Subject: Vacuum replacement for our 12 kV oil breakers

Hello,

We look after 12 kV switchrooms for utilities and factories. The cubicles are sound, but the oil breakers in them are worn out and a fire risk. We need a three-pole withdrawable vacuum circuit breaker that rolls into the old cubicle and is raised into contact, with no work on the fixed side. We would fit 150 a year.

Ratings to IEC 62271-100: 12 kV, 50 Hz, 630 A; 25 kA breaking and for 3 s, 62.5 kA making; 28 kV for one minute, 75 kV impulse; O-0.3 s-CO-15 s-CO; 10,000 operations. It works indoors at up to 40 °C. The station battery gives 110 V DC, between 77 and 121 V. With the battery dead, one person must still be able to raise, close and open it, with no more than 100 N on our 200 mm crank. It must not move up or down while closed, nor close between its end positions.

The cubicle fixes these sizes. Heights are from the floor with the breaker raised; its lift is 285 mm.
- Six round contacts, 35 mm across, at 120.6 mm between phases and 165 mm between rows. They end at 1,128 ± 5 mm, may stand 1.5 mm aside, and sit in spouts 80 mm clear.
- Control socket: two guide pins 172 mm apart, 434.5 mm ahead of the front row, tips at 1,079 mm; 12 contacts to the attached pattern.
- Earth pin: 31 mm across, 233 mm left of centre, 115 mm behind the front row, tip at 1,107 mm.
- Shutter levers: a 28 mm pin each side, 13 mm behind the front row, at 764 mm, reaching 275 mm from centre.
- Wheel track 489 mm.

Lowered, it must pass a doorway 610 mm wide and 1,100 mm high, and be no longer than 950 mm. Our lifting trolley takes 220 kg.

Our works does sheet metal, presswork, welding, machining and assembly. We buy castings, forgings, mouldings, extrusions, ceramics, furnace work, plating and electrical parts.

Regards

# The design

**What the cubicle and the fault ask**

The fixed contacts set the pole pitch, the lift and every mating height. Three loads govern the rest.
- Lifting: about 1.4 kN of carriage weight plus 1 kN of push from contacts and shutters. I take 2.5 kN, without the short peak as the tulips spread.
- Holding the contacts shut at 62.5 kA. The blow-off force is roughly 10⁻⁷ × 62,500² × ln(24/0.5) = 1.5 kN a pole, for a 48 mm contact touching on a 0.5 mm radius.
- Closing and reopening without help from the battery.

**1. Raise the whole breaker on one screw**

Raising only the six plug-in contacts would need flexible leads that carry 25 kA through 285 mm of travel. I raise tank, poles and mechanism together on a carriage, inside a wheeled truck. Lowered, 260 mm of air separates the tulips from the cubicle's contacts.

One Tr28 × 5 screw carries the carriage.
- The bronze nut's thread bears 2.5 kN at about 1.2 MPa, so a second screw and its cross drive gain nothing.
- A 10 mm lead would halve the 57 turns, but its slope of 0.125 is as large as the thread's friction, and the carriage could run down. At 5 mm the slope is 0.06 and it holds itself.
- The screw needs about 6 N m at a friction of 0.12. I allow 11 N m for bearings, gears and a dry thread, which is 55 N on the crank.

The poles stand 284 mm behind the screw. Four rollers, with 317 mm between upper and lower pairs, take the tilt: 2.5 kN × 284/317 = 2.2 kN a pair, or 3.9 kN at the tulips' peak.

**2. Keep the cubicle's pitch and insulate**

Bars 38 mm wide at 120.6 mm leave 82.6 mm between phases. Air alone wants about 120 mm for 75 kV. Spreading the poles to 158 mm would give that, but would leave only 32 mm to the tank walls. So the poles keep the pitch. Each interrupter stands in a cast epoxy tube, and glass-polyester sheets separate the phases and line the sides, rear and lid. The laminated connectors are sleeved, the risers are bare copper, and the bolts at their ends are capped. The bushings have at least 22 mm of epoxy between conductor and lid.

The lid is stainless 304, so that no magnetic ring closes round a phase.

**3. A short copper path**

Current goes from tulip through bushing conductor, top link, interrupter, flexible connector and riser to the second bushing. The flexible connector has 40 foils of 0.2 × 34 mm, or 272 mm²: 2.3 A/mm² at 630 A. The tightest place on the stem is just above its clamp, where flats and an M12 hole leave 245 mm²: 2.6 A/mm².

Each tulip has 24 loose fingers. Two garter springs of 75 N press each end with 2 × 2π × 75/24 = 39 N a finger.

**4. One jack shaft for three poles**

The contacts open 9 mm. Their springs press with 172 N/mm × 12 mm = 2.1 kN at touch and about 2.7 kN closed, above the 1.5 kN blow-off.

A jack shaft under the deck lifts all three rods and compresses an opening spring. Closed, it carries 3 × 2.7 + 1.3 = 9.4 kN on 45 mm levers, or 420 N m. A link in tension joins it to the mechanism in front. Its turnbuckle sets the height of the spring seats, which rise about 14 mm.

**5. Store the closing energy in a spring**

A solenoid closing directly must deliver at least 37 J in about 30 ms. That is 1.2 kW before losses, and it fails with the battery. A spring can be charged slowly by a 150 W motor or by hand.
- It holds a mean 1.75 kN × 50 mm = 87 J. Contact and opening springs take about 37 J.
- Charging peaks at 55 N m on the worm wheel. Through 40:1 at 40 % efficiency that is 3.4 N m, or 17 N on the crank, plus the drag of the idle motor.
- The wheel turns once in 6 s. At worst it makes one turn to find the shaft's notch, then 189° to charge: 9.2 s of the 15 s allowed.

Closing also charges the opening spring, so the breaker can always reopen at once.

**6. A latch that a small coil can release**

The main shaft's roller presses the trip hook with about 4.4 kN, 3 mm off the hook's pivot. On the 51.5 mm tail that leaves at most 256 N for the trip shaft. I estimate 18 N at the coil, which gives about 39 N at 77 V. Camshaft, trip shaft, hook and pawls are case-hardened 16MnCr5.

**7. One selector for all interlocks**

Up, it withdraws the locking bolt, holds the trip shaft off and bars the closing pawl. Down, it shoots the bolt into the left upright, whose two bolt holes are 285 mm apart. It can go down only at either end of the lift. A lever on the main shaft keeps it down while the contacts are closed.

**Making 150 a year**

- Truck, tank and covers: laser-cut and folded steel, welded and powder-coated. Most slots and holes come with the cut, so no press tools are needed.
- Levers and link: cut plate. Pin holes in the welded levers are reamed after welding, because weld heat moves them.
- Shafts, pins, screw and nut: turned; hardened journals are ground.
- Cam, hook and pawls: milled in profile, then hardened. Inside corners need cutter radii.
- Bushings, pole tubes and push rods: epoxy cast over metal inserts, with waists, flats or knurls that key the metal.
- Interrupters: ceramics, caps, contacts and shield brazed in vacuum. The joints on the ceramics have thin metal edges that yield in cooling.
- Bought: motor, coils, switches, relay, terminals, damper, sprag clutch, bearings, rod end, contact springs, laminated connectors and fasteners.

**Order of assembly**

1. Weld and coat truck and carriage; fit wheels, gears and lift screw.
2. Lower the carriage between the uprights, bolt the nut, fit the tie bar.
3. Braze interrupters, build the poles and jack shaft on the deck, lower the unit into the tank.
4. Fit bushings to the lid, lower it, and bolt the joints through the front and rear openings.
5. Build and wire the mechanism on the bench, bolt it on and pin the link.
6. Fit the control plug; set turnbuckle, gap, wipe and damper; close the covers and test.

**Check against the brief**

- Cubicle interfaces: met in nominal sizes, with 285 mm of lift and a 488.8 mm track. The tulips' mouths are 39 mm across, so they admit a 35 mm contact standing 1.5 mm aside. But a contact ending at 1,133 mm passes their throat by only 2 mm, against 7 mm nominally: the buyer must give the shape of its nose, and the fingers must be longer if that takes more. Above the lid the bushings are at most 74 mm across, inside the 80 mm spouts.
- Doorway: met; 550 mm wide over the shutter pins and 978 mm high lowered.
- Length: met; 832 mm from selector handle to rear screws.
- Mass: 185 kg by estimate, under 220 kg; weigh the first one.
- Crank force: charging met by calculation, 17 N. Lifting takes 55 N, but about 95 N while the tulips spread: 144 × 39 N × tan(19° + 8.5°) = 2.9 kN besides the carriage. That is too near 100 N; the mouths need a flatter slope. Without the battery, buttons close and open it with about 32 N. The crank is not part of this design: it needs a 14 mm square socket for lifting and a two-tooth end for charging.
- No movement while closed, no closing between ends: met by the selector, but for about 2 mm of play at the bolt; force it on the first breaker.
- 630 A at 40 °C, 25 kA breaking, 3 s withstand and 62.5 kA making: to be tested. The interrupter is our own, so this is the largest risk. The 3 s withstand is missed on paper: 25 kA heats the flexible connector from 90 °C to about 300 °C, and bare copper is usually kept to 200 °C. Connectors and risers need about 355 mm².
- 28 kV and 75 kV: to be tested. Clearances rely on resin and liners, not air alone.
- Duty: recharge met by calculation at 110 V, 9.2 s against 15 s. At 77 V it takes at least 9.2/0.7 = 13.1 s, and more under load: to be worked out from the motor's curve. The full sequence, and 77 to 121 V, to be tested.
- 10,000 operations: to be tested.

Three points need care. Contact speed and wipe are calculated and need a travel record. With high friction and a weak spring, I estimate only 6 J left at the hardest point of closing; if friction measures higher still, the closing spring must be stronger. After closing, the closing spring can still push with up to about 1.7 kN, so it must be caged before the mechanism is dismantled. Charging sinks its rod up to 50 mm through the rocking bar, and a thread that ended under the bar would let the nut hold only a discharged spring. So the thread is 69 mm long and runs 50 mm higher: the nut can be screwed up to the bar and hold the spring at any charge.

design.py (build123d, millimetres) builds the pieces and their assembly, and ends with product, the parts list, where each made piece names the folder of its shop programs. Part 1 of 7:

FILE: design.py
"""Retrofit withdrawable vacuum circuit breaker, 12 kV 630 A 25 kA, vertically isolated.

x runs to the right seen from the fascia, y rearward from the uprights' front face, z up from the floor.
It stands lowered, open and discharged, with the selector up: bolt withdrawn, trip shaft held off, closing pawl barred.
Flat and folded pieces are built lying on XY, round ones about Z.
"""
from math import acos, asin, atan2, cos, degrees, dist, pi, radians, sin, sqrt, tan

from build123d import *

# Weld beads, and the chamfers of 0.3 on cut edges that a hand meets, are left out


def polar(radius, angle, centre=(0, 0)):
    return centre[0] + radius * cos(radians(angle)), centre[1] + radius * sin(radians(angle))


def heading(a, b):
    return degrees(atan2(b[1] - a[1], b[0] - a[0]))


def included(a, b, opposite):
    """The angle between the sides a and b of a triangle."""
    return degrees(acos((a * a + b * b - opposite * opposite) / (2 * a * b)))


def grid(xs, ys):
    return [(x, y) for x in xs for y in ys]


def both(half, middle=0):
    return middle - half, middle + half


# Stock sheet, plate and bar
T09, T1, T15, T2, T3 = 0.91, 1.21, 1.52, 1.9, 3.04
T5, T6, T8, T10, T13, T19 = 4.76, 6.35, 7.94, 9.53, 12.7, 19.05
BAR8, BAR10, BAR16, BAR22, BAR25, BAR32, BAR38, BAR44 = 7.938, 9.525, 15.875, 22.225, 25.4, 31.75, 38.1, 44.45
LABEL_T = 0.5
TAPE_T = 0.5
PANE_T = 1
GASKET_FREE, GASKET_T = 2.5, 2  # cork as cut, and as the lid squeezes it
LAMINATE_T = 3

# Fits
PLAY = 0.05  # off a shaft that runs in a bush
GRIP, SMALL_GRIP = 0.04, 0.03  # onto one that is pressed in; if it is under 6
BEARING_GRIP, BEARING_PLAY = 0.02, 0.01  # off the seat (N6) and off the journal (h6) of a needle bearing
SLIP = 0.2  # onto a hole that a bar slides through or is welded into
END_PLAY = 0.2  # beside a circlip or a shoulder
SEAM_GAP = 0.15  # between the legs of a folded corner
BRAZE_GAP = 0.05  # all round a brazed spigot
CLEAR = {4: 4.5, 5: 5.5, 6: 6.6, 8: 9, 10: 11, 12: 13}  # holes for screws, ISO 273 medium, but fine for M12
SPANNER, SPANNER_LENGTH = 17, 8  # flats on round pieces that are screwed home
WASHERS = {6: (12, 6.4, 1.6), 10: (20, 10.5, 2), 12: (24, 13, 2.5)}  # ISO 7089
LOCK_WASHERS = {5: (9.2, 5.1, 1.2), 6: (11.8, 6.1, 1.6), 10: (18.1, 10.2, 2.2)}  # DIN 127 B
WELD_NUTS = {6: (10, 5), 8: (14, 6.5), 10: (17, 8)}  # DIN 928: across, high
WASHER_T = {d: t for d, (_, _, t) in WASHERS.items()}
LOCK_T = {d: t for d, (_, _, t) in LOCK_WASHERS.items()}

# Truck
TRUCK_X = 228  # outer face of an upright
SKIRT_Y, SKIRT_Z = (-97, 505), (27, 165)
SKIRT_W = 31
SKIRT_NOSE = 67  # the bevel at its front
WHEEL_D, WHEEL_W = 126, 20
WHEEL_X, WHEEL_YS = 244.4, (-20, 423)
AXLES = grid(WHEEL_YS, [WHEEL_D / 2])
AXLE_D, AXLE_BUSH_D, AXLE_BUSH_L = 16, 18, 20  # of wheels and guide rollers
CROSS_Y, CROSS_Z = (-4, 132), (28, 136)  # front cross member
REAR_CROSS = (354, 65)
REAR_CROSS_W, REAR_CROSS_H, REAR_CROSS_WALL = 101.6, 50.8, 3
RAMP_Y, RAMP_H = 440, 44  # works the cubicle's position switch
RAMP_SCREW_INSET, RAMP_SCREW_YS = 17, (453, 489)
UPRIGHT_WEB, UPRIGHT_FLANGE, UPRIGHT_TOP = 126, 76.5, 967
GUSSET, GUSSET_FOOT = 60, 26
LIFT = 285
LOCK_Y, LOCK_Z, LOCK_HOLE = 22, 332, 20  # the locking bolt, lowered
POSITION_MARK = (-17, 17, -3.6, -2.4)
KEY_LOCK, KEY_LOCK_PITCH = (101, 827), (30, 70)  # seat for the cubicle's key interlock
KEY_LOCK_SCREWS = grid(both(KEY_LOCK_PITCH[0] / 2, KEY_LOCK[0]), both(KEY_LOCK_PITCH[1] / 2, KEY_LOCK[1]))
LOCK_HOLES, KEY_HOLES = grid([LOCK_Y], (LOCK_Z, LOCK_Z + LIFT)), [KEY_LOCK, (KEY_LOCK[0], KEY_LOCK[1] - LIFT)]
HANDLE_X, HANDLE_Z = 193, (762, 938)
HANDLE_D, HANDLE_REACH, HANDLE_BEND = 12.7, 66, 19
TIE_X, TIE_Z = 216, 960
TIE_SCREWS, TIE_HOLE = (163, 193), 8.5
ROLLER_D, ROLLER_W, ROLLER_X = 35, 20.6, 202
RAIL_Y = 40.5
PAINT = 0.1
# The tank's weight presses the lower rollers on the uprights and the upper ones on the rails
ROLLER_AXLES = [(T5 + PAINT + ROLLER_D / 2, 255), (RAIL_Y - PAINT - ROLLER_D / 2, 572)]
STOP_X, STOP_LENGTH = 206, 101  # studs that keep the upper rollers in the rails; the lift ends 2 short of them
STOP_Y = ROLLER_AXLES[1][0]
STOP_Z = ROLLER_AXLES[1][1] + ROLLER_D / 2 + LIFT + 2

# Lift
WIND_Z, WIND_END = 90, -62  # the winding shaft's height and front end
SQUARE, SQUARE_LENGTH = 14, 20  # DIN 79, for the crank
FLANGE_BOLTS, FLANGE_T, GRUB_AT = 45, 12, 26.7  # oval flange unit 204
RING_Y = CROSS_Y[0] - 2.3  # its inner ring
SCREW_AT, SCREW_Z = (-30, 76), (38, 516)
SCREW_D, SCREW_LEAD = 28, 5  # Tr28 x 5, ISO 2904
THREAD_Z, THREAD_PLAY = 163, 0.25
THREAD_EDGE = 3  # screw and nut are chamfered past the thread's root, so that it ends without a feather
LIFT_JOURNAL, LIFT_BUSH_D, LIFT_BUSH_L = 20, 23, 15  # of screw and winding shaft
MITRE_MODULE, MITRE_TEETH, MITRE_BORE = 2, 20, 16
MITRE_BACK, MITRE_PIN = 34, 28.5  # from the apex
MITRE_PIN_D = 5
SCREW_TURN = 180 / MITRE_TEETH  # a tooth stands in a gap
FOOT_Z = WIND_Z - MITRE_BACK - 0.5 - BAR16
FOOT_BUSH_D = 18
THRUST_Z = 139
THRUST_D, THRUST_H, THRUST_WASHER = 35, 10, 3  # thrust bearing 51104
SCREW_CLIP_Z = THRUST_Z - LIFT_BUSH_L - 1.5
BOSS_SPIGOT = 36
NUT_Z, NUT_D, NUT_H = 153, 46, 60
LIFT_STOP_Z, LIFT_STOP_D, LIFT_STOP_H = NUT_Z + NUT_H + LIFT, 40, 16  # the collar that the nut meets at the top
NUT_CIRCLE, NIPPLE_Z = 30, 9
NUT_SCREWS = [polar(NUT_CIRCLE, a) for a in (45, 135, 225, 315)]
# Helical grooves: lead, crest and root diameter, width at the root, angle between the flanks, z where the groove crosses +X
SCREW_GROOVE = (SCREW_LEAD, SCREW_D, SCREW_D - SCREW_LEAD - 2 * THREAD_PLAY, 1.8, 30, THREAD_Z - WIND_Z - SCREW_LEAD)
NUT_GROOVE = (SCREW_LEAD, SCREW_D - SCREW_LEAD, SCREW_D + 2 * THREAD_PLAY, 1.8, 30, THREAD_Z - NUT_Z - SCREW_LEAD * (2.5 + SCREW_TURN / 360))

# Tank and carriage
TANK_X, TANK_Y, TANK_Z = 212, (136, 562), (160, 650)
TANK_LIP = 24
OPENING_X = TANK_X - TANK_LIP
SEAM_X = 200  # the screws in the lips
LID_X, LID_Y = 211, (138, 559)
LID_Z = TANK_Z[1] + GASKET_T
LID_TOP = LID_Z + T5
LID_SCREW_YS = (153, 300, 547)
LID_SCREWS = grid(both(SEAM_X), LID_SCREW_YS) + grid([0], LID_SCREW_YS[::-2])
HATCH_X, HATCH_Y = 180, (168, 240)
HATCH_SEAL_FREE, HATCH_SEAL = 6, 5  # rubber as cut, and as the hatch squeezes it
HATCH_SCREWS = grid((-171, -95, -42, 42, 95, 171), (177, 231))
HATCH_OPENING = (-160, 160, 186, 222)
REAR_SCREW_ZS = (183, 406, 628)
TRAY_X, TRAY_Y, TRAY_H = 190, (197, 541), 23
TRAY_SCREWS = grid(both(177), (225, 513))
SHUTTER_Y, SHUTTER_Z = (273, 499), (416, 534)  # the plate whose pin opens the cubicle's shutters
SHUTTER_PIN, SHUTTER_PIN_D, SHUTTER_REACH = (300, 479), 28, 275
SHUTTER_FOOT = 2.5  # blends the pin into its plate
SHUTTER_SPIGOT = 20
SHUTTER_SCREWS = grid((328, 438), (427, 523))
LINER_SCREWS = grid((271, 479), [549])  # they end inside the backing plate, behind the liner
SIDE_LINER_Y, SIDE_LINER_Z = (170, 548), (300, 628)
LINER_ANGLE, LINER_ANGLE_L = (BAR38, T19, 3.2), 360  # along the liners' edges they screen the earth lug and the tank's lips
LID_LINER_X, LID_LINER_Y = 173, (224, 530)
REAR_LINER_W, REAR_LINER_H, REAR_LINER_Z = 360, LINER_ANGLE_L, 440
ACCESS_X, ACCESS_Z, ACCESS_LAP = 118, (465, 585), 19  # for a hand and a torque wrench at the front row's joints
ACCESS_SCREWS = grid(both(128), (480, 570))
CHEEK_X = 143  # inner faces of the plates that carry the rollers
SLING_HOLE = (85, 605)
BEAM_Y, BEAM_Z = 36, 181  # the beam on the lift nut
BACK_Y, BACK_Z = -52, (186, 671)  # the mechanism's back plate
BACK_FACE = BACK_Y - T5

# Earthing
EARTH_PIN, EARTH_TIP = (-233, 402), 822
EARTH_BLOCK_H, EARTH_BLOCK_TURN = 50, -22.5
EARTH_HOLES = grid((48, 89), [-3])  # along the block, from the pin
EARTH = Pos(*EARTH_PIN) * Rot(0, 0, EARTH_BLOCK_TURN)
EARTH_SCREWS = [tuple((EARTH * Pos(*p)).position)[:2] for p in EARTH_HOLES]
EARTH_NOTCH = (-203.5, -180, 364, 398)  # in the tank's lip, for the pad
EARTH_LUG_HALF, EARTH_LUG_NOSE, EARTH_LUG_Z = 30, 13, 642.5  # 760 mm2 of steel, for 25 kA during 3 s
BOND_X, BOND_Y, BOND_Z = -140, -120, 215  # studs on the back plate and in the cover
TRUCK_BOND_YS, TRUCK_BOND_Z = (50, 112), 355  # studs on the right cheek and, half the lift higher, in the upright
STUD_FLANGE = 1
LUG_T = 0.8  # the palm of a ring terminal M5
BOND_CLIP = 40  # from a stud to the clip that keeps pull and flexing away from the crimp
P_CLIP_D, P_CLIP_W, P_CLIP_T, P_CLIP_LINER, P_CLIP_REACH = 4, 12, 0.8, 1.5, 11  # rubber-lined steel, M5
P_CLIP_BEND, P_CLIP_RIM, P_CLIP_RUN, P_CLIP_ARC = 1.5, 1.2, 3.2, 268  # the upper leg's bend; the rubber over the edges, on the lower leg and round the loop
P_CLIP_Z, P_CLIP_FOOT = P_CLIP_T + P_CLIP_LINER + P_CLIP_D / 2, 2 * P_CLIP_T + 0.2

# Bushings
PHASES = (-120.6, 0, 120.6)
FRONT_ROW, ROW_PITCH = 287, 165
BUSHINGS = grid(PHASES, (FRONT_ROW, FRONT_ROW + ROW_PITCH))
BUSHING_D, BUSHING_TOP = 70, 869
SLEEVE_D, SLEEVE_TOP = 74, 732
BUSHING_FLANGE, BUSHING_FLANGE_T = 92, 18
LID_LINER_Z = LID_Z - BUSHING_FLANGE_T - LAMINATE_T
BUSHING_SCREWS = grid(both(36), both(36))
INSERT_D, INSERT_H = 10, 13
TAIL_R, TAIL_SHED_R, TAIL_SHED_ZS = 20, 33, (-72, -58, -44, -30)  # 210 of creepage under the lid
CONDUCTOR_FLATS = (22, 60, 90)  # key it in the resin against the bolts' torque
WELL_Z, SOCKET_Z = 795, 824  # the floor of the bushing's well and the conductor's end
FINGERS, FINGER_T, FINGER_ENDS = 24, 2.66, (-26, 39)  # tulip for a fixed contact 35, which may stand 1.5 aside
FINGER_ANGLES = range(0, 360, 360 // FINGERS)
THROAT_D, THROAT_Z, MOUTH_D, HEEL_Z = 31.5, 26, 39, -18  # at rest on the cage
CAGE_R, CAGE_ROOT, CAGE_T, CAGE_PLAY = 24, 18.5, T3, 0.4
GARTER_R, GARTER_COIL = 25, 4.5  # two of 75 N over the heels and two over the throat: 39 N on each end of a finger
THROAT_SPRING_R = GARTER_R - (35 - THROAT_D) / 2  # until the fixed contact spreads it
BOW_RS, BOW_ZS = (21, 26), (8.4, 12)  # the fingers bow out, clear of the fixed contact's nose
JOINT_TAP, SOCKET_TAP, STEM_TAP = 31, 20, 24  # depths of the tapped holes in the copper
JOINT_WASHER, RISER_WASHER, CLAMP_WASHER = (29, 13, 3), (23, 10.5, 2.5), (18, 8.4, 2)  # DIN 6796

# Deck and barriers
POLE_Y = 360
DECK_X, DECK_Y, DECK_Z = 186, (270, 450), 280
DECK_SCREW_X, DECK_SCREW_YS = 176, (282, 438)
POLE_SCREWS = grid(both(18), both(55))
POLE_FOOT, POLE_INSERT_D, POLE_INSERT_H = 28, 14, 16  # screwed from below, so that resin covers what is earthed
POLE_BORE, POLE_D, POLE_WINDOW = 90, 102, (-28, 28, 90, 132)
DECK_HOLE, DECK_BUSH_BORE, DECK_BUSH_H = 70, 62, 10
BARRIER_XS = both(PHASES[2] / 2)
COMB_X, COMB_W, COMB_H = 70, 19, 25  # the strips that the barriers stand in
COMB_FLOOR, COMB_SLOT = 13, 3.3
COMB_SCREW_X = 30
COMB_SCREWS = grid(both(COMB_SCREW_X), DECK_SCREW_YS)

# Vacuum interrupters
GAP, EROSION = 9, 3
STEM_Z, STEM_D = 377, 22  # the moving stem's foot
BOTTLE_Z = 414
CAP_D, CAP_H, CAP_T = 82, 11.6, T15
CERAMIC_D, CERAMIC_BORE, CERAMIC_H = 86, 76, 50
# The metal meets the flat, metallised ends of the ceramics only with thin edges. They grow freely in the furnace, where a graphite jig centres the stack, and yield as it cools
SEAL_T, SEAL_H = 0.8, 6
SHIELD_H, SHIELD_WALL, SHIELD_FLANGE = 70, 2, SEAL_T
SHIELD_Z = BOTTLE_Z + CAP_H + CERAMIC_H + SHIELD_FLANGE / 2
BOTTLE_TOP = 2 * SHIELD_Z - BOTTLE_Z
SHIELD_T = T09  # over the bellows
BELLOWS_Z = (BOTTLE_Z + CAP_T, 460)
BELLOWS_DS, BELLOWS_PLY, BELLOWS_FOLDS = (40, 29), 0.13, 18
BELLOWS_FREE = 52  # closing stretches it: 0.86 of this when open, 1.03 closed, 1.09 with worn contacts
# The insides of the spun pieces, from the centre hole to the rim: radius, z, bend
CAP_FORM = [(13.5, CAP_T), (CAP_D / 2 - CAP_T, CAP_T, 3.1), (CAP_D / 2 - CAP_T, CAP_H)]
BELLOWS_SHIELD_FORM = [(STEM_D / 2 + BRAZE_GAP, 0), (22, 0, 2), (22, 12)]
CONTACT_D, CONTACT_T = 48, 8
CONTACT_SPIGOT, CONTACT_SPIGOT_H, CONTACT_SEAT = 12, 2.8, 3  # where a stem is brazed in
TOUCH_Z = 492  # the fixed contact's face
ARC_SLOT_X, ARC_SLOT_W = 13, 2.5
ARC_SLOT_ANGLES = range(0, 360, 90)
GUIDE_BORE, GUIDE_FLANGE = STEM_D + SLIP, 3.5  # the stem clamp stays clear of the flange with worn contacts
STEM_FLATS, STEM_FLAT_LENGTH = 19, BOTTLE_Z + 2 - STEM_Z  # for the guide and a spanner: the bellows is never twisted
DISC_SPRING, DISC_FITTED = (50, 25.4, 2), 2.4  # DIN 2093 B 50: holds the bottle to its web with 4.6 kN, whatever the casting's scatter

# Bars
BRIDGE_Z = 560  # underside of the top links
CONDUCTOR_Z = BRIDGE_Z + T8
BAR_W = 38
FLEX_T, FLEX_W, FLEX_BEND = T8, 34, 22
JOINT_HOLE, RISER_SLOT = 15, (12, 5)  # with the laminated top link they take up 1.5 sideways and 3 in height between lid and deck
BOOT_WALL, BOOT_LAP = 2, 7  # silicone over the palms; on a bushing's tail
RISER_Y, TERMINAL_Z = 126, 440  # from the pole's axis; from the floor
TERMINAL_Y, TERMINAL_R = RISER_Y - T8 - FLEX_T, 16
TERMINAL_INSERT_D, TERMINAL_INSERT_H = 16, 20
ROD_TOP, CLAMP_Z = STEM_Z, STEM_Z + 1
CLAMP_W, CLAMP_SPLIT, CLAMP_SCREW_X = 51, 3, 16.5
CLAMP_BACK = CLAMP_SPLIT + T19

# Jack shaft and push rods
JACK = (315, 184)
JACK_JOURNAL, JACK_BUSH_D, JACK_BUSH_L = 25, 28, 12
JACK_HUB_R = 27
BRACKET_X = 147
DOWEL_Y, DOWEL_D = 325, 5  # they take the drive link's pull from the brackets through the deck to the ledges
DOWELS = grid((*both(BRACKET_X + T13 / 2), -DECK_SCREW_X), [DOWEL_Y]) + [(DECK_SCREW_X, 2 * POLE_Y - DOWEL_Y)]
POLE_ARM, POLE_ANGLE = 45, -8
FORK_X = 16.3  # from a pole's axis to its levers
LEVER_PIN = polar(POLE_ARM, POLE_ANGLE, JACK)
LEVER_PIN_D, LEVER_SPIGOT = 12, 10
SEAT_D, SEAT_BORE, SEAT_T, SEAT_SLEEVE = 31, 16, 7, 12.1
SEAT_Z = LEVER_PIN[1] + LEVER_PIN_D / 2
WIPE_WASHER_BORE, WIPE_WASHER_T = 12.5, 4
WIPE_SPRING_Z = SEAT_Z + SEAT_T
WIPE_SPRING = 64  # 76 free at 172 N/mm: 2.1 kN at touch, 2.7 kN closed
OPENER = (BARRIER_XS[0], POLE_Y)  # the opening spring stands between two poles
OPENING_SPRING = DECK_Z - T13 - WIPE_SPRING_Z
LEVER_XS = (*PHASES, OPENER[0])
COLLAR_Z, COLLAR_T = WIPE_SPRING_Z + WIPE_SPRING, 4
ANCHOR_D, ANCHOR_H, ANCHOR_FLATS, STUD_BOSS, STUD_LENGTH = 21, 30, 18, 9, 19  # the push rod's inserts
WAIST_D, ANCHOR_SHOULDERS, SHOULDER_H = 13, (6, 20), 4  # together 400 mm2, for the snatch of an opening
WIPE_THREAD, WIPE_RANGE = 27, 4  # the wipe nuts and the opening spring's seat have this much in hand
STUD_COLLAR_D, STUD_COLLAR_T, STUD_FLATS = 25, 7.5, 22
TIP_D, TIP_FLATS, TIP_LENGTH = 9, 7, 6  # a spanner holds the spindle here while the wipe is set

# Cover and fascia; places on the fascia are (x, z)
COVER_X, COVER_Y, COVER_Z = 176, (-218, -4.5), (182, 674)
COVER_BEND = 3
COVER_TOP_Y, COVER_WING_X = -57, 128  # its top, either side of the plinth
COVER_SCREW_Y, COVER_SCREW_ZS = -68, (305, 634)
FASCIA_X, FASCIA_Z = 156, (196, 656)
FASCIA_Y = COVER_Y[0] - TAPE_T - LABEL_T
CHARGE, CHARGE_HOLE = (-70, 549), 35  # for the charging crank
CUP_DEPTH, CUP_BORE = 13, 14
BUTTON_XS, BUTTON_Z = (-61, -19), 485  # close, open
BUTTON_STROKE, BUTTON_CAP = 8, 11.5
BUTTON_STEM, BUTTON_TIP, BUTTON_POCKET = 8, 6, 13
BUTTON_FLOOR, BEZEL_END, BUTTON_THREAD, BUTTON_END = -12, -16, -18, -24  # from the fascia
PUSHED_Y = FASCIA_Y - BUTTON_END + 0.5  # the noses that the buttons push
WINDOWS = [(68, 90, 552, 567), (53, 69, 425, 451), (81, 97, 425, 451)]  # counter, contacts, spring
PANES = [(75, 560), (75, 438)]
INSTRUCTION_AT = (72, 355)
WARNING_AT = (0, 239)
RATING_AT = (0, 701)
WINDING_LABEL_AT = (-129, 77)
POSITION_LABEL_X = -195
EAR_XS, EAR_Z, EAR_H = (-70.5, -46.5), 343, 16  # for a padlock across the selector's slot
POINTER_Z = 265
POINTER_RIVETS, RIVET_HOLE = grid((-58, -29), both(7, POINTER_Z)), 3.1

# Control plug
PLUG_Y = FRONT_ROW - 434.5
PLINTH_X, PLINTH_HALF, PLINTH_TOP = 125, 66, 729
SHELF_TOP = BACK_Z[1] + T3
SHELF_SCREW_X, SHELF_SCREW_Y = 118, BACK_FACE - BAR16 / 2
PLUG_X, PLUG_HALF, PLUG_H = 100, 67, 30
PLUG_WELL, PLUG_RECESS = (75, 56), 6
PLUG_FLOOR = PLUG_H - PLUG_RECESS
PLUG_SCREWS, PLUG_SINK_D = grid(both(88), both(44)), 18
GUIDE_PINS, GUIDE_TIP = grid(both(86), [0]), 794
PIN_TIP = 782
CODING_PIN, CODING_PIN_D, CODING_PIN_L = (-12.7, 0), 3, 40  # enters only the socket of a cubicle of this rating
PIN_COLUMNS = [25.4 * (k - 2.5) for k in range(6)]
PIN_ROWS = (-45, -22.5, 22.5, 45)
PINS = [(PIN_COLUMNS[c], PIN_ROWS[r]) for r, used in enumerate([(0, 1, 2, 5), (0, 1, 2, 3), (4, 5), (0, 5)]) for c in used]
PIN_STUD, PIN_NUT_H = 12, 2.7  # under the block: a thin nut that locks the pin, then ring terminal, lock washer and nut
PLUG_MOUNTS, PLUG_MOUNT_DEPTH, PLUG_MOUNT_TAP = grid(both(25), [0]), 14, 12  # blind holes for tie mounts under the block

# Mechanism frame. Shafts run along x; their places are (y, z) and their angles count from +y toward +z
FRAME_X = (-102 + T10, 102)  # inner faces of the side plates
FRAME_OUT = (FRAME_X[0] - T10, FRAME_X[1] + T10)
SHOULDERS = (FRAME_X[0] + 0.7, FRAME_X[1] - 0.7)
END_TAP = 15
END_TAP_FLOORS = (FRAME_X[0] + END_TAP, FRAME_X[1] - END_TAP)
FRAME_FRONT, FRAME_BOTTOM = -205, 232
FRAME_SCREW_ZS = (300, 400, 490, 625)
MECHANISM_SCREWS = grid((FRAME_X[0] - T10 / 2, FRAME_X[1] + T10 / 2), FRAME_SCREW_ZS)
SPACERS = grid([-188], (250, 650))
CAMSHAFT = (-115, 498)
MAIN = (-138, 431)
TRIP = (-185, 520)
SHAFT_D, JOURNAL_D = 25, 20  # camshaft and main shaft
HUB_D, HUB_PIN_D = 40, 6  # of their arms
TRIP_D, TRIP_JOURNAL, TRIP_PIN_D = 20, 12, 4
CAM_BEARING_D, TRIP_BEARING_D = 26, 16  # needle bearings HK2010 and HK1210
MAIN_BUSH_D, BEARING_W = 23, 10
SPINDLE_D, SPINDLE_PIN_D, BLOCK_BUSH_D = 12, 3, 18  # worm, motor and selector

# Closing cam and main shaft
CAM_X = BUTTON_XS[1]
CAM_BASE, CAM_TOP, CAM_FOOT = 22, 51, 16  # radii
# Radius and angle of its arcs, from the drop backward: the dwell, in which hook and trip shaft fall in; the wipe; a blend; the gap
CAM_ARCS = [(CAM_TOP, 66), (34, 78), (17, 24), (27.5, 55)]
FLYWHEEL_X, FLYWHEEL_D = -3, 99  # slows the closing stroke: the contacts meet at 0.75 m/s
FLYWHEEL_W, FLYWHEEL_HUB = 76, 14
TRACK_R, TRACK_W = 12, 15  # track rollers NATV8, on pins ground to h6
TRACK_PIN_D, TRACK_PIN_HOLE, TRACK_PIN_L = 8, 7.97, 28
ROLLER_GAP = TRACK_W + 2 * END_PLAY
CAM_ARM, CAM_ARM_ANGLE = 54, 43
MAIN_SWING = CAM_ARM_ANGLE - heading(MAIN, CAMSHAFT) + included(dist(MAIN, CAMSHAFT), CAM_ARM, CAM_TOP + TRACK_R)
LATCH_X, LATCH_ARM, LATCH_PEAK = CAM_X + ROLLER_GAP + T6, 56, 174
LATCH_DROP = 1.5  # degrees from the cam's dwell back onto the hook
ROLLER_XS, ROLLERS = (CAM_X, LATCH_X), [polar(CAM_ARM, CAM_ARM_ANGLE), polar(LATCH_ARM, LATCH_PEAK + MAIN_SWING)]
DAMPER_X, DAMPER_D, DAMPER_L = 45, 20, 101  # brakes the whole of an opening, the wipe too
DAMPER_STROKE, DAMPER_CAP, COLLAR_FLATS = 24.5, 8, 24
DAMPER_ROLLER = (-51, TRACK_R - HUB_D / 2)  # pushes square on the cap, within 1.6 of its middle
DAMPER_Z = MAIN[1] - HUB_D / 2 - DAMPER_CAP
DAMPER_BAR, DAMPER_BAR_STEP = (-188, 391), -43  # the middle of its top; the selector passes under its left end
DAMPER_BAR_DOWEL = (DAMPER_BAR[0], DAMPER_BAR[1] - BAR16 / 2)
DAMPER_BAR_SCREWS = grid(both(10, DAMPER_BAR[0]), [DAMPER_BAR_DOWEL[1]])
FLAG_R, FLAG_H, FLAG_ANGLE = 71, 56, 174
CONTACT_FLAG = (FLAG_ANGLE + MAIN_SWING / 2, 19)  # angle, width
SPRING_FLAG = (FLAG_ANGLE - 10, 24)
SPRING_FLAG_X = 98
FLAG_CLIP_X = SPRING_FLAG_X - 1.4

# Drive link from the main shaft to the jack shaft
LINK_X, LINK_W, LINK_EYE = 80, 20, 27
LINK_PIN_D = 12
ROD_END_D, ROD_END_W, ROD_END_THREAD = 34, 10, (24, 54)  # ISO 12240-4, series E
ARM_GAP = ROD_END_W + 2 * END_PLAY
# Along the link, from the main shaft's pin. The turnbuckle gives 6 each way, which is 4.9 at the spring seats
LINK_THREAD_D, TURNBUCKLE, LINK_NUT_H = 12, (36, 81), 6
LINK_STUD, LINK_STUD_THREAD, LINK_FORK = (63, 155), 95, 125
MAIN_PIN = polar(34, 266)
JACK_PIN = polar(55, 63)  # lifts the spring seats 14: the gap, 3.1 to 3.7 of wipe, and what deck, shafts and latch give under load
LINK_ENDS = [(MAIN[0] + MAIN_PIN[0], MAIN[1] + MAIN_PIN[1]), (JACK[0] + JACK_PIN[0], JACK[1] + JACK_PIN[1])]
LINK_ANGLE = heading(*LINK_ENDS)

# Closing spring
CRANK_X, CRANK_THROW, CRANK_PIN_D = 113, 25, 12
CLOSING_ROD_X, CLOSING_ROD_D = 141, 12
CLOSING_BAR = (CAMSHAFT[0], 266)  # the rocking bar that the spring stands on
BAR_JOURNALS = (16, 25)  # left, right
BAR_FLAT, BAR_FLAT_X = 9, FRAME_OUT[1] + 1
CLOSING_EYE, EYE_W = polar(CRANK_THROW, 90, CAMSHAFT), 12
CLOSING_REACH = dist(CLOSING_EYE, CLOSING_BAR)
CLOSING_HEAD, CLOSING_TAIL = 47, 28  # of the rod, above the spring and below the bar
CLOSING_SPRING_D, CLOSING_CUP = 50, 5
CUP_GUIDE_D, CUP_GUIDE_L = 32, 60  # inside the coils
CUP_SLOT, CUP_SLOT_W = 1.5, EYE_W + SLIP
CLOSING_SPRING = CLOSING_REACH - CLOSING_HEAD - BAR_FLAT - 2 * CLOSING_CUP
CHARGE_TURN = 189
STOP_ARM_X, NOSE_ARM = -47.4, 35
NOSE_R, NOSE_W = 9.5, 9.8  # track roller RSTO6
NOSE_PIN_D, NOSE_PIN_HOLE = 10, 9.97
NOSE_HELD = heading(CAMSHAFT, TRIP) - degrees(acos(NOSE_ARM / dist(CAMSHAFT, TRIP)))
NOSE_ANGLE = NOSE_HELD - CHARGE_TURN
ECCENTRIC_X, ECCENTRIC_R, ECCENTRIC_PIN_D = 93, 35, 5  # works the spring flag and the motor's cut-off
ECCENTRIC_THROW, ECCENTRIC_ANGLE = 10.5, -75
ECCENTRIC_CROWN, ECCENTRIC_RAMP = 44, 26  # radius that presses the cut-off switch; slope up to it
ECCENTRIC_DWELL, ECCENTRIC_STEP = 41.5, 117  # radius that holds the flag at discharged; angle at which the flag drops
ECCENTRIC = polar(ECCENTRIC_THROW, ECCENTRIC_ANGLE)
# Spring pins of the camshaft: x, angle, diameter
CAM_PINS = [(STOP_ARM_X + T13 / 2, NOSE_ANGLE + 90, HUB_PIN_D), (CAM_X, 132, HUB_PIN_D), (CRANK_X + T19 / 2, 0, HUB_PIN_D),
            (FLYWHEEL_X + FLYWHEEL_HUB / 2, 0, HUB_PIN_D), (ECCENTRIC_X + T8 / 2, ECCENTRIC_ANGLE + 180, ECCENTRIC_PIN_D)]

# Charging drive
WORM_MODULE, WORM_D, WORM_BACKLASH = 2, 22, 0.3
WORM_HALF, WORM_END = 13, 108  # from the worm's middle
DOG_TIP, DOG_SLOPE = (4, WORM_END), 30  # two teeth take the hand crank, and throw it out if the motor starts
WORM_GROOVE = (pi * WORM_MODULE, WORM_D + 2 * WORM_MODULE, WORM_D - 2.5 * WORM_MODULE, 1.35, 40, -3.75 * pi * WORM_MODULE)
WHEEL_TEETH, WHEEL_FACE, WHEEL_RIM = 40, 16, 86
WORM_CENTRES = (WORM_D + WORM_MODULE * WHEEL_TEETH) / 2
WHEEL_HUB = (36, STOP_ARM_X - END_PLAY - CHARGE[0])  # diameter, end
CLUTCH_D, CLUTCH_W, CLUTCH_GRIP = 52, 15, 0.03  # sprag clutch CSK25, N6 and n6: the camshaft's left bearing and its backstop
CLUTCH_SEAT = (SHAFT_D + 0.02, FRAME_OUT[0] + CLUTCH_W)  # diameter, end
# The worm wheel runs free on the camshaft. Its pawl pushes a notch in the shaft's collar until a pin lifts it out, just past the spring's dead centre
DRIVE_X = CHARGE[0] - WHEEL_FACE / 2 - END_PLAY - T8
DRIVE_R, NOTCH_FLOOR, NOTCH_ANGLE = 18, 15, 195
DRIVE_ANGLE = NOTCH_ANGLE - 2  # the pawl has just dropped in
DRIVE_PIVOT = polar(26.5, -44)  # with the notch on +X
DRIVE_PIN_D, DRIVE_PIN_HOLE, DRIVE_PIN_L = 10, 9.97, 22
DRIVE_TAIL, DRIVE_TAIL_W = polar(12.5, -79, DRIVE_PIVOT), 5
DRIVE_SEAT = Pos(*DRIVE_PIVOT, T8 / 2) * Rot(0, 0, heading(DRIVE_PIVOT, DRIVE_TAIL)) * Pos(11, -1) * Plane.XZ.location  # of its spring
DRIVE_SPRING, DRIVE_POCKET, POST_SPIGOT = 15, 5.3, 5
DRIVE_POST = DRIVE_SEAT * Pos(0, 0, DRIVE_SPRING) * Plane.XZ.location.inverse()
THROW_OUT_R, THROW_OUT_TURN = 40.5, 182
THROW_OUT_D, THROW_OUT_HOLE = 6, 5.97
THROW_OUT = polar(THROW_OUT_R, NOTCH_ANGLE + THROW_OUT_TURN + heading((0, 0), DRIVE_TAIL)
                  + included(THROW_OUT_R, dist((0, 0), DRIVE_TAIL), (THROW_OUT_D + DRIVE_TAIL_W) / 2), CAMSHAFT)
WORM_BLOCK_YS = (-172, -88)
BLOCK_REACH = CHARGE[0] - FRAME_X[0]
BLOCK_SCREWS = both(7)
BLOCK_FOOT, BLOCK_NOSE, BLOCK_TAP = 9, 11.8, 12.5  # the worm's blocks are 25.4 square, each on four screws and a dowel
BLOCK_DOWEL_D, BLOCK_DOWELS = 4, grid((WORM_BLOCK_YS[0] + T13, WORM_BLOCK_YS[1]), [CHARGE[1]])
WORM_BLOCK_SCREWS = [(y + u, z + v) for y, z in BLOCK_DOWELS for u, v in grid(BLOCK_SCREWS, BLOCK_SCREWS)]
WORM_THRUST_D, WORM_THRUST_H = 26, 6  # needle thrust bearing, for the 1.4 kN of charging
SPUR_MODULE, SPUR_TEETH, SPUR_FACE, SPUR_BACKLASH = 1.5, 44, 6, 0.12
SPUR_Y, SPUR_HUB, SPUR_PIN = -71.7, (24, 14), 10
MOTOR = (CHARGE[0] - SPUR_MODULE * SPUR_TEETH, CHARGE[1])
MOTOR_Y = -79.5
MOTOR_SCREWS = [polar(20, a) for a in (45, 135, 225, 315)]
MOTOR_FOOT_SCREWS = grid([-100], (MOTOR[1] - 21, MOTOR[1] + 24))

# Trip latch. The roller's 4.4 kN tends to throw the hook off; the hook's tail leans on the trip shaft with 195 N, until a flat lets it pass
LATCH_THROW, LATCH_OVERLAP = 3, 1.5  # from the roller's middle to the pivot, and to the seat's tip
LATCHED, UNLATCHED = (polar(LATCH_ARM, LATCH_PEAK + turn, MAIN) for turn in (LATCH_DROP, MAIN_SWING))
HOOK = (LATCHED[0] + LATCH_THROW, 465)
HOOK_OUT = 90 + heading(HOOK, UNLATCHED) + degrees(asin((TRACK_R + LATCH_THROW + LATCH_OVERLAP) / dist(HOOK, UNLATCHED)))
HOOK_PIN_D, HOOK_BUSH_D, HOOK_BUSH_L, HOOK_GAP = 12, 14, 12, 31
HOOK_TAIL, HOOK_LEDGE, HOOK_LEDGE_R = 51.5, 45, 5
HOOK_SEAT, HOOK_SPRING = polar(HOOK_LEDGE_R, 90, polar(HOOK_LEDGE, HOOK_OUT / 2, HOOK)), 50
HOOK_OVER, HOOK_THROAT, HOOK_BACK = 5, 13.5, 26  # it drops this far past the trip shaft's edge, onto its buffer, and rebounds less
BUFFER_D, BUFFER_H, BUFFER_STEM, BUFFER_GRIP = 11, 6, 4, 5
BUFFER = polar(SHAFT_D / 2 + BUFFER_H, 90, polar(dist(HOOK, MAIN), heading(HOOK, MAIN) + HOOK_OVER))
TRIP_TURN = 11  # the hook is free after 7
TRIP_FLAT, TRIP_FLAT_W, TRIP_FLAT_ANGLE = 3, 16, heading(TRIP, HOOK) - 6
TRIP_NOSE = 39  # below the shaft: 32 N on the open button, 18 N on the coil, which gives 39 at 70 % voltage
TRIP_ARM_X, TRIP_ARM = -90, 26
TRIP_PINS = [(TRIP_ARM_X + T8 / 2, 90), (CAM_X, 170)]  # x, angle

# Closing pawl and the coils
PAWL_X, PAWL_TURN = -57.5, 13
PAWL_OVERLAP, PAWL_DRAW = 2.5, 0.3  # its face is an arc about a point this far off the pivot: 32 N on the close button
PAWL_LEG, PAWL_SOLE = (1.5, 12.5), -127  # from the trip shaft
CLOSE_SLIDE_X = PAWL_X - END_PLAY - T5
SLIDE_PIN, SLIDE_FOOT, SLIDE_LIFT = (7, -44), -65, 12.5
PAWL_SHIM = (28, TRIP_D, 1)  # DIN 988
LATCH_CLIP_XS = (CLOSE_SLIDE_X - PAWL_SHIM[2] - 1.4, PAWL_X + BEARING_W + END_PLAY)
COIL_XS, COIL_Z = (CLOSE_SLIDE_X + T5 / 2, CAM_X), 588  # close, trip
COIL_BAR_Y, COIL_BAR_END, COIL_STROKE = -165, LATCH_X - T3 / 2, 12.5  # the bar ends short of the terminals
TAIL_W, LEDGE_T, LATCH_CORNER = 10, 6, 3.5
LATCH_SEAT, LATCH_SPRING, LATCH_POCKET = (COIL_BAR_Y + T13 / 2, 550), 25, 10  # the return springs
LATCH_SPRING_XS = (PAWL_X + BEARING_W / 2, CAM_X)
COIL_BAR_SCREWS = grid([LATCH_SEAT[0]], both(10, COIL_Z))
FLAG_TAIL = heading(MAIN, CAMSHAFT) - degrees(asin((ECCENTRIC_CROWN + TAIL_W / 2) / dist(MAIN, CAMSHAFT)))
FLAG_STOP, FLAG_STOP_D = polar(48, FLAG_TAIL - 10.4, MAIN), 4  # catches the spring flag when the eccentric throws it

# Selector and interlocks; but for the handle and the plate behind it
SELECTOR, SELECTOR_Y = (FRAME_OUT[0] - BLOCK_REACH, 354), -210.7
SELECTOR_ARM, SELECTOR_HALF = 69, 22.5  # to the handle; half of its swing
FORK_Y, BOLT_PIN_D, BOLT_PIN_L = 2.5, 6, 30
BOLT_PIN_X = SELECTOR[0] + (SELECTOR[1] - LOCK_Z) * tan(radians(SELECTOR_HALF))
BOLT_TIP_X, BOLT_GUIDE_BORE = -222, 16.2
BOLT_GUIDE_X, BOLT_WEB_X = (-221, -101), -199
BOLT_SLOT_X = both(BOLT_PIN_X - SELECTOR[0] + 0.5, SELECTOR[0])  # the pin runs in it, so that the bolt can't roll
DETENT_ARM, DETENT_ANGLE = 55, 128  # 30 N on the handle lifts it out
DETENT_SEATS = [polar(DETENT_ARM, DETENT_ANGLE - turn, SELECTOR) for turn in (0, 2 * SELECTOR_HALF)]
DETENT_SEAT_D, DETENT_GAP = 4.7, 1  # in the back plate; from it
DETENT_D, DETENT_L, DETENT_BALL, DETENT_STROKE = 12, 22, 8, 2.5  # ball plunger M12
DETENT_OUT = DETENT_GAP + (DETENT_BALL - sqrt(DETENT_BALL ** 2 - DETENT_SEAT_D ** 2)) / 2  # of the seated ball
TAPPET_ARM = 42
TAPPET = polar(TAPPET_ARM, SELECTOR_HALF, SELECTOR)
TAPPET_TOP = TAPPET[1] + BAR8 / 2
INTERLOCK_Y, INTERLOCK_DROP = -163, 4.6
INTERLOCK_GUIDE_ZS, INTERLOCK_GUIDE_D = (405, 465), 14
INTERLOCK_ROD_D, INTERLOCK_BORE, INTERLOCK_SPIGOT = 7.9, 8.2, 8
CLOSE_BLOCK_X, CLOSE_BLOCK_Z = (-73, -47), (368, 378)  # its foot, which bears a hand that forces the selector of a closed breaker
CLOSE_BLOCK_Y = TRIP[0] + PAWL_LEG[1] + 1.5
# Inner radius and end. The first band has left the interlock lever's path at 35 of the 45 degrees; the second stays behind the pawl until 40
CLOSE_BLOCK_BANDS, CLOSE_BLOCK_R = [(58, 28.5), (80, 75)], 94
INTERLOCK_LEVER_X = -65.4
INTERLOCK_ARMS = [(47.5, 170), (84, 277.5)]  # length, angle: to the close slide, to the close block

# Switches, terminals and wiring
AUX_SIDE, AUX_LENGTH = 48, 58
AUX_SCREWS = grid([0], both(19.5))
AUX_STAGES, AUX_ROWS = [8.5 + 9 * k for k in range(6)], both(16)  # each stage has a contact on top, and a spare one below
AUX_SLOT, AUX_SLOT_FLOOR = 4, FRAME_OUT[0] + 3.5  # in the main shaft's end
COUNTER, COUNTER_SCREWS = (-194, 559.5), [(-4, 0), (12, 0)]
SWITCH_L, SWITCH_H, SWITCH_W = 27.8, 15.9, 10.3  # microswitch V3
SWITCH_HOLES = [(-11.1, 5.15), (11.1, -5.15)]
TABS, TAB_L = [(-21.9, -3), (-21.9, 3), (-7, -11)], 9  # tips of NO, NC and common
SPADE_W, SPADE_T, SPADE_L, SPADE_PITCH = 6.3, 0.8, 8, 10  # the two tabs of motor, coils and counter, DIN 46244
MOTOR_TABS, COIL_TABS, COUNTER_TABS = (0, 27, -112), (0, 4, -52), (19, 0, -27)  # their roots, on each unit
PLUNGER_X, PLUNGER_TOP = 6.3, 10.75
PLUNGER_STROKE, PLUNGER_PRESSED = 2.2, 1.8  # it switches at 1.2
CUTOFF_REACH, CUTOFF_ANGLE = ECCENTRIC_CROWN + PLUNGER_TOP - PLUNGER_PRESSED, 133  # from the camshaft
CUTOFF = Pos(*polar(CUTOFF_REACH, CUTOFF_ANGLE, CAMSHAFT)) * Rot(0, 0, CUTOFF_ANGLE + 90) * Pos(-PLUNGER_X, 0)
CUTOFF_SCREWS = [tuple((CUTOFF * Pos(*p)).position)[:2] for p in SWITCH_HOLES]
INTERLOCK_SWITCH = (-184, 2 * SELECTOR[1] - TAPPET_TOP + PLUNGER_PRESSED - PLUNGER_TOP)  # under the tappet pin with the selector down
DIN_X, DIN_Z, DIN_SCREW_ZS = 45, (528, 650), (535, 643)
DIN_FACE = BACK_FACE - 7.5
TERMINALS, TERMINAL_W = 12, 5.2
TERMINAL_ZS = [574 + TERMINAL_W * k for k in range(TERMINALS)]
TERMINAL_L, TERMINAL_STEP = 47.7, 10  # the step on its left side holds a third clamp

ENTRY_D, ENTRY_DEPTH, ENTRY_HS = 3.6, 8, (15, 31)  # for a ferrule; the rear and the front tier, from the rail
RELAY_W, RELAY_L, END_STOP_W, END_PLATE_W = 17.5, 84, 6, 2
RELAY_ENTRIES = {"12": (-5, 11), "A1": (5, 11), "11": (-5, 31), "14": (0, 31), "A2": (5, 31)}  # along the rail, and from it
RELAY_Z = TERMINAL_ZS[0] - END_PLATE_W - (TERMINAL_W + RELAY_W) / 2
END_STOP_ZS = (RELAY_Z - (RELAY_W + END_STOP_W) / 2, TERMINAL_ZS[-1] + (TERMINAL_W + END_STOP_W) / 2)
WIRE_D, WIRE_PITCH, EARTH_LEAD_D = 3, 3.2, 4.2
WIRE_WINDOW = (-145, -90, 598, 650)  # in both side plates
LOOM_POST, LOOM_POST_L, LOOM_POST_TAP = (-82, 636), 60, 14  # on the left plate; the loom hangs under it, clear of the spur gear
LANE_PITCH, LANE_Y = 8, -128  # behind the motor, 8 from the plate, the loom lies flat in four lanes of three wires
LANE_YS = [LANE_Y + LANE_PITCH * (1.5 - k) for k in range(4)]
TIE_SLOT = (3, 6)
CLEAT, CLEAT_SLOT, CLEAT_TIE_Z = (-152, -92, 583, 665), (-146, -102, 611, 642), 604
CLEAT_SCREWS = [(-100, 590), (LANE_Y, 658)]
LOOM_BRIDGE_Z, LOOM_BRIDGE_W, LOOM_BRIDGE_GAP = 502, 16, 10  # it carries the lanes over the camshaft's end
LOOM_BRIDGE_SCREWS = grid(both(38, CAMSHAFT[0]), [LOOM_BRIDGE_Z])
MOUNT_L, MOUNT_W, MOUNT_H, MOUNT_FLOOR, MOUNT_SLOT = 18, 14, 10, 3.2, (7.2, 8.7)  # screw-on saddle for a cable tie
LEFT_MOUNTS = [(-168, 634), (-100, 445), (-100, 397), (-125, 241)]  # outside: motor, and interlock switch twice; inside: the cover's earth lead
RIGHT_MOUNTS = [(-106, 660), (-168, 616), (-142, 588)]  # inside: plug loom; counter and cut-off switch; cut-off switch

# Compression springs: wire, outside, active coils, free and fitted length
SPRINGS = {"closing": (BAR8, CLOSING_SPRING_D, 12, 205, CLOSING_SPRING),  # 630 to 2900 N, 87 J; 170 to 790 MPa in shot-peened valve spring wire
           "opening": (5.3, 31.5, 8.5, 86.5, OPENING_SPRING),  # 520 to 1300 N; its ends are ground
           "latch": (1, 9.4, 13, 45, LATCH_SPRING),  # 26 N: the trip shaft has its full bite after 8 ms
           "hook": (1.7, 13, 23, 95, HOOK_SPRING),  # 115 to 78 N
           "drive pawl": (0.5, 5, 10, 21, DRIVE_SPRING),  # 4 N
           "button": (0.7, 11.5, 6, 34, BUTTON_CAP - BUTTON_FLOOR)}

# The way that a piece's own z points in the product
RIGHT, FRONT, DOWN = Plane.YZ.location, Plane.XZ.location, Rot(180, 0, 0)
LEFT, REAR = Rot(0, 0, 180) * RIGHT, Rot(0, 0, 180) * FRONT
OUT, IN, SIDES = {-1: LEFT, 1: RIGHT}, {-1: RIGHT, 1: LEFT}, (-1, 1)
CUT, FAR = Mode.SUBTRACT, 1200


# ---------------------------------------------------------------- Features

def outline(points):
    """A face through corners (x, y), or (x, y, radius) where they are rounded."""
    if sum(a[0] * b[1] - b[0] * a[1] for a, b in zip(points, [*points[1:], points[0]])) < 0:
        points = points[::-1]
    face = Face(Wire.make_polygon([p[:2] for p in points]))
    for p in points:
        if len(p) > 2 and p[2]:
            face = face.fillet_2d(p[2], [face.vertices().sort_by_distance((p[0], p[1], 0))[0]])
    return face


def rect(x0, x1, y0, y1, radius=0):
    return [(x0, y0, radius), (x1, y0, radius), (x1, y1, radius), (x0, y1, radius)]


def hexagon(flats):
    return [polar(flats / 2 / cos(pi / 6), 60 * k) for k in range(6)]


def prism(shape, z0, z1, mode=Mode.ADD, plane=Plane.XY):
    """Extrudes corners or a face from z0 to z1 along the plane's normal."""
    face = outline(shape) if isinstance(shape, list) else shape
    extrude(plane.offset(z0) * face, amount=z1 - z0, dir=plane.z_dir, mode=mode)


def window(shape, plane=Plane.XY):
    prism(shape, -FAR, FAR, CUT, plane)


def bosses(places, d, z0, z1, mode=Mode.ADD, plane=Plane.XY):
    with Locations(*[plane.location * Pos(x, y, (z0 + z1) / 2) for x, y in places]):
        Cylinder(d / 2, abs(z1 - z0), mode=mode)


def holes(places, d, z0=-FAR, z1=FAR, plane=Plane.XY):
    bosses(places, d, z0, z1, CUT, plane)


def bore(d, z0=-FAR, z1=FAR):
    holes([(0, 0)], d, z0, z1)


def cross_hole(d, z, angle=0):
    """Right through the axis at height z."""
    holes([(0, z)], d, plane=Plane.YZ.rotated((0, 0, angle)))


def turned(profile, mode=Mode.ADD):
    """Revolves corners (radius, z) about Z."""
    revolve(Plane.XZ * outline(profile), Axis.Z, mode=mode)


def stepped(z0, *steps, edge=0.5, root=0):
    """A shaft from z0 in steps (diameter, to z), chamfered at both ends. root rounds the foot of each shoulder."""
    profile = [(d / 2, z, root * (d < max(lower, upper))) for (lower, z), (upper, _) in zip(steps, steps[1:]) for d in (lower, upper)]
    r0, r1, z1 = steps[0][0] / 2, steps[-1][0] / 2, steps[-1][1]
    turned([(0, z0), (r0 - edge, z0), (r0, z0 + edge), *profile, (r1, z1 - edge), (r1 - edge, z1), (0, z1)])


def lead_in(d, *ends, edge=0.5):
    """Chamfers the mouths (z, way into the metal) of a bore."""
    for z, way in ends:
        turned([(0, z), (d / 2 + edge, z), (d / 2, z + way * edge), (0, z + way * edge)], CUT)


def chamfered_bore(d, z0, z1, edge=0.5):
    bore(d)
    lead_in(d, (z0, 1), (z1, -1), edge=edge)


def helical_groove(lead, crest, root, width, angle, z0, turns):
    """Right-handed."""
    mouth = crest / 2 + 0.05 * (crest - root)
    half = width / 2 + abs(mouth - root / 2) * tan(radians(angle / 2))
    section = outline([(root / 2, -width / 2), (mouth, -half), (mouth, half), (root / 2, width / 2)])
    one_turn = sweep(Plane.XZ * section, Edge.make_helix(lead, lead, root / 2), is_frenet=True, mode=Mode.PRIVATE)
    add([Pos(0, 0, z0 + k * lead) * one_turn for k in range(turns)], mode=CUT)


def flats(across, z0, z1):
    """Two flats that face along X."""
    for s in SIDES:
        prism(rect(s * across / 2, s * 60, -60, 60), z0, z1, CUT)


def sheds(core, rim, places):
    """Corners of a profile that runs toward +Z."""
    return [p for z in places for p in [(core, z - 3), (rim, z - 2, 1.5), (rim, z + 2, 1.5), (core, z + 3)]]


# DIN 471 by shaft: groove, thickness, lug height, ring width, plier hole, lug width, gap
CIRCLIPS = {12: (11.5, 1, 3.3, 1.8, 1.7, 3.4, 3.3), 16: (15.2, 1, 3.7, 2.2, 1.7, 3.4, 3.3), 20: (19, 1.2, 4, 2.6, 2, 4, 3.6), 25: (23.9, 1.2, 4.4, 3, 2, 4, 4.2)}


def groove(shaft, z):
    """For a circlip that stands on z."""
    d, t = CIRCLIPS[shaft][:2]
    turned(rect(d / 2, shaft, z - 0.05, z + t + 0.05), CUT)


def journal(d, end, shoulder):
    """Corners from a chamfered end to the foot of a shoulder, with an undercut DIN 509 E 0.6 x 0.3 for the grinding wheel."""
    r, s = d / 2, 1 if end > shoulder else -1
    return [(0, end), (r - 0.5, end), (r, end - s * 0.5), (r, shoulder + s * 2.5), (r - 0.3, shoulder + s * 1.4), (r - 0.3, shoulder, 0.6)]


def ground_shaft(d, z0, z1, body):
    """Journals of diameter d from z0 and z1 to the corners of the body."""
    turned([*journal(d, z0, body[0][1]), *body, *journal(d, z1, body[-1][1])[::-1]])


def round_inside_corners(part, radius):
    """Of the upright walls, as the end mill leaves them."""
    round_about = lambda edge: [edge.center() + Vector(*polar(0.2, angle)) for angle in range(5, 360, 10)]
    fillet([edge for edge in part.edges().filter_by(Axis.Z) if sum(map(part.part.is_inside, round_about(edge))) > 19], radius)


def arm(a, ra, b, rb):
    """The face round two circles."""
    way, spread = heading(a, b), degrees(acos((ra - rb) / dist(a, b)))
    a0, a1, b0, b1 = (polar(r, way + s * spread, c) for c, r in ((a, ra), (b, rb)) for s in SIDES)
    return Face(Wire([Edge.make_line(a0, b0), Edge.make_three_point_arc(b0, polar(rb, way, b), b1),
                      Edge.make_line(b1, a1), Edge.make_three_point_arc(a1, polar(-ra, way, a), a0)]))


def slot(a, b, width):
    return arm(a, width / 2, b, width / 2)


def sector(radius, start, end):
    a, m, b = (polar(radius, t) for t in (start, (start + end) / 2, end))
    return Face(Wire([Edge.make_line((0, 0), a), Edge.make_three_point_arc(a, m, b), Edge.make_line(b, (0, 0))]))


def flange(a, b, t, height, radius, way=1, past=(0, 0)):
    """A square bend and its leg on the edge from a to b, the sheet lying to the left. The leg may run past the bend's ends."""
    along, length, outer = (Vector(*b) - Vector(*a)).normalized(), dist(a, b), radius + t
    plane = Plane(a, x_dir=(along.Y, -along.X, 0), z_dir=-along)
    ring = [[polar(r, way * angle, (0, way * outer)) for angle in (-90, -45, 0)] for r in (outer, radius)]
    bend = Wire([Edge.make_three_point_arc(*ring[0]), Edge.make_line(ring[0][2], ring[1][2]),
                 Edge.make_three_point_arc(*ring[1][::-1]), Edge.make_line(ring[1][0], ring[0][0])])
    prism(Face(bend), -length, 0, plane=plane)
    prism(rect(radius, outer, way * outer, way * height), -length - past[1], past[0], plane=plane)


def folded(corners, t, heights, radius=None, way=1, lapped=False):
    """A sheet by its outside corners, anticlockwise, with a flange of the given height on each edge (0: none).
    Its outer face is z = 0. Neighbouring legs meet for welding, corner to corner or lapped."""
    # The corner reliefs are drawn open, without the weld that fills them
    radius, n = radius or t, len(corners)
    points = [Vector(*c[:2]) for c in corners]
    ways = [(points[(k + 1) % n] - points[k]).normalized() for k in range(n)]
    back = [(radius + t) * bool(h) for h in heights]
    base = [tuple(points[k] + (ways[k] * back[k - 1] - ways[k - 1] * back[k]) / ways[k - 1].cross(ways[k]).Z)[:2] for k in range(n)]
    meet = [(radius * tan(radians(ways[k - 1].get_angle(ways[k])) / 2) - SEAM_GAP) * bool(heights[k - 1] and heights[k]) for k in range(n)]
    relief = [0.6 * (ways[k - 1].get_angle(ways[k]) < 89) for k in range(n)]
    prism(base, *sorted((0, way * t)))
    for k, height in enumerate(heights):
        if height:
            lap = (t + SEAM_GAP) * (lapped and k % 2 == 0)
            corners_here = (k, (k + 1) % n)
            a, b = (tuple(Vector(*base[c]) - ways[k] * s * relief[c])[:2] for c, s in zip(corners_here, SIDES))
            flange(a, b, t, height, radius, way, [meet[c] + relief[c] + lap for c in corners_here])


def spades(root, way, row):
    """Two tabs for push-on receptacles, side by side along the row."""
    for x in both(SPADE_PITCH / 2):
        prism(rect(*both(SPADE_W / 2, x), *both(SPADE_T / 2)), 0, SPADE_L, plane=Plane(root, x_dir=row, z_dir=way))


def tube(outside, inside, length):
    with BuildPart() as part:
        turned(rect(inside / 2, outside / 2, 0, length))
    return part.part


def sleeve(outside, inside, length, edge=0.5):
    with BuildPart() as part:
        stepped(0, (outside, length), edge=edge)
        chamfered_bore(inside, 0, length, edge)
    return part.part


def spun(form, t):
    """A cup of sheet round its inside: floor, wall, and a flange if the form has one."""
    (hole, floor), (wall, _, bend), (_, top, *crown), *rim = form
    mouth = [(wall, top, crown[0]), *rim, (rim[0][0], top - t), (wall + t, top - t, crown[0] - t)] if rim else [(wall, top), (wall + t, top)]
    with BuildPart() as part:
        turned([(hole, floor), (wall, floor, bend), *mouth, (wall + t, floor - t, bend + t), (hole, floor - t)])
    return part.part


def coil_spring(kind):
    gauge, outside, *_, fitted = SPRINGS[kind]
    return tube(outside, outside - 2 * gauge, fitted)


def other_hand(piece):
    with BuildPart() as part:
        add(piece)
        mirror(about=Plane.YZ, mode=Mode.REPLACE)
    return part.part


def plain_plate(width, height, t, radius=1):
    with BuildPart() as part:
        prism(rect(*both(width / 2), *both(height / 2), radius), 0, t)
    return part.part
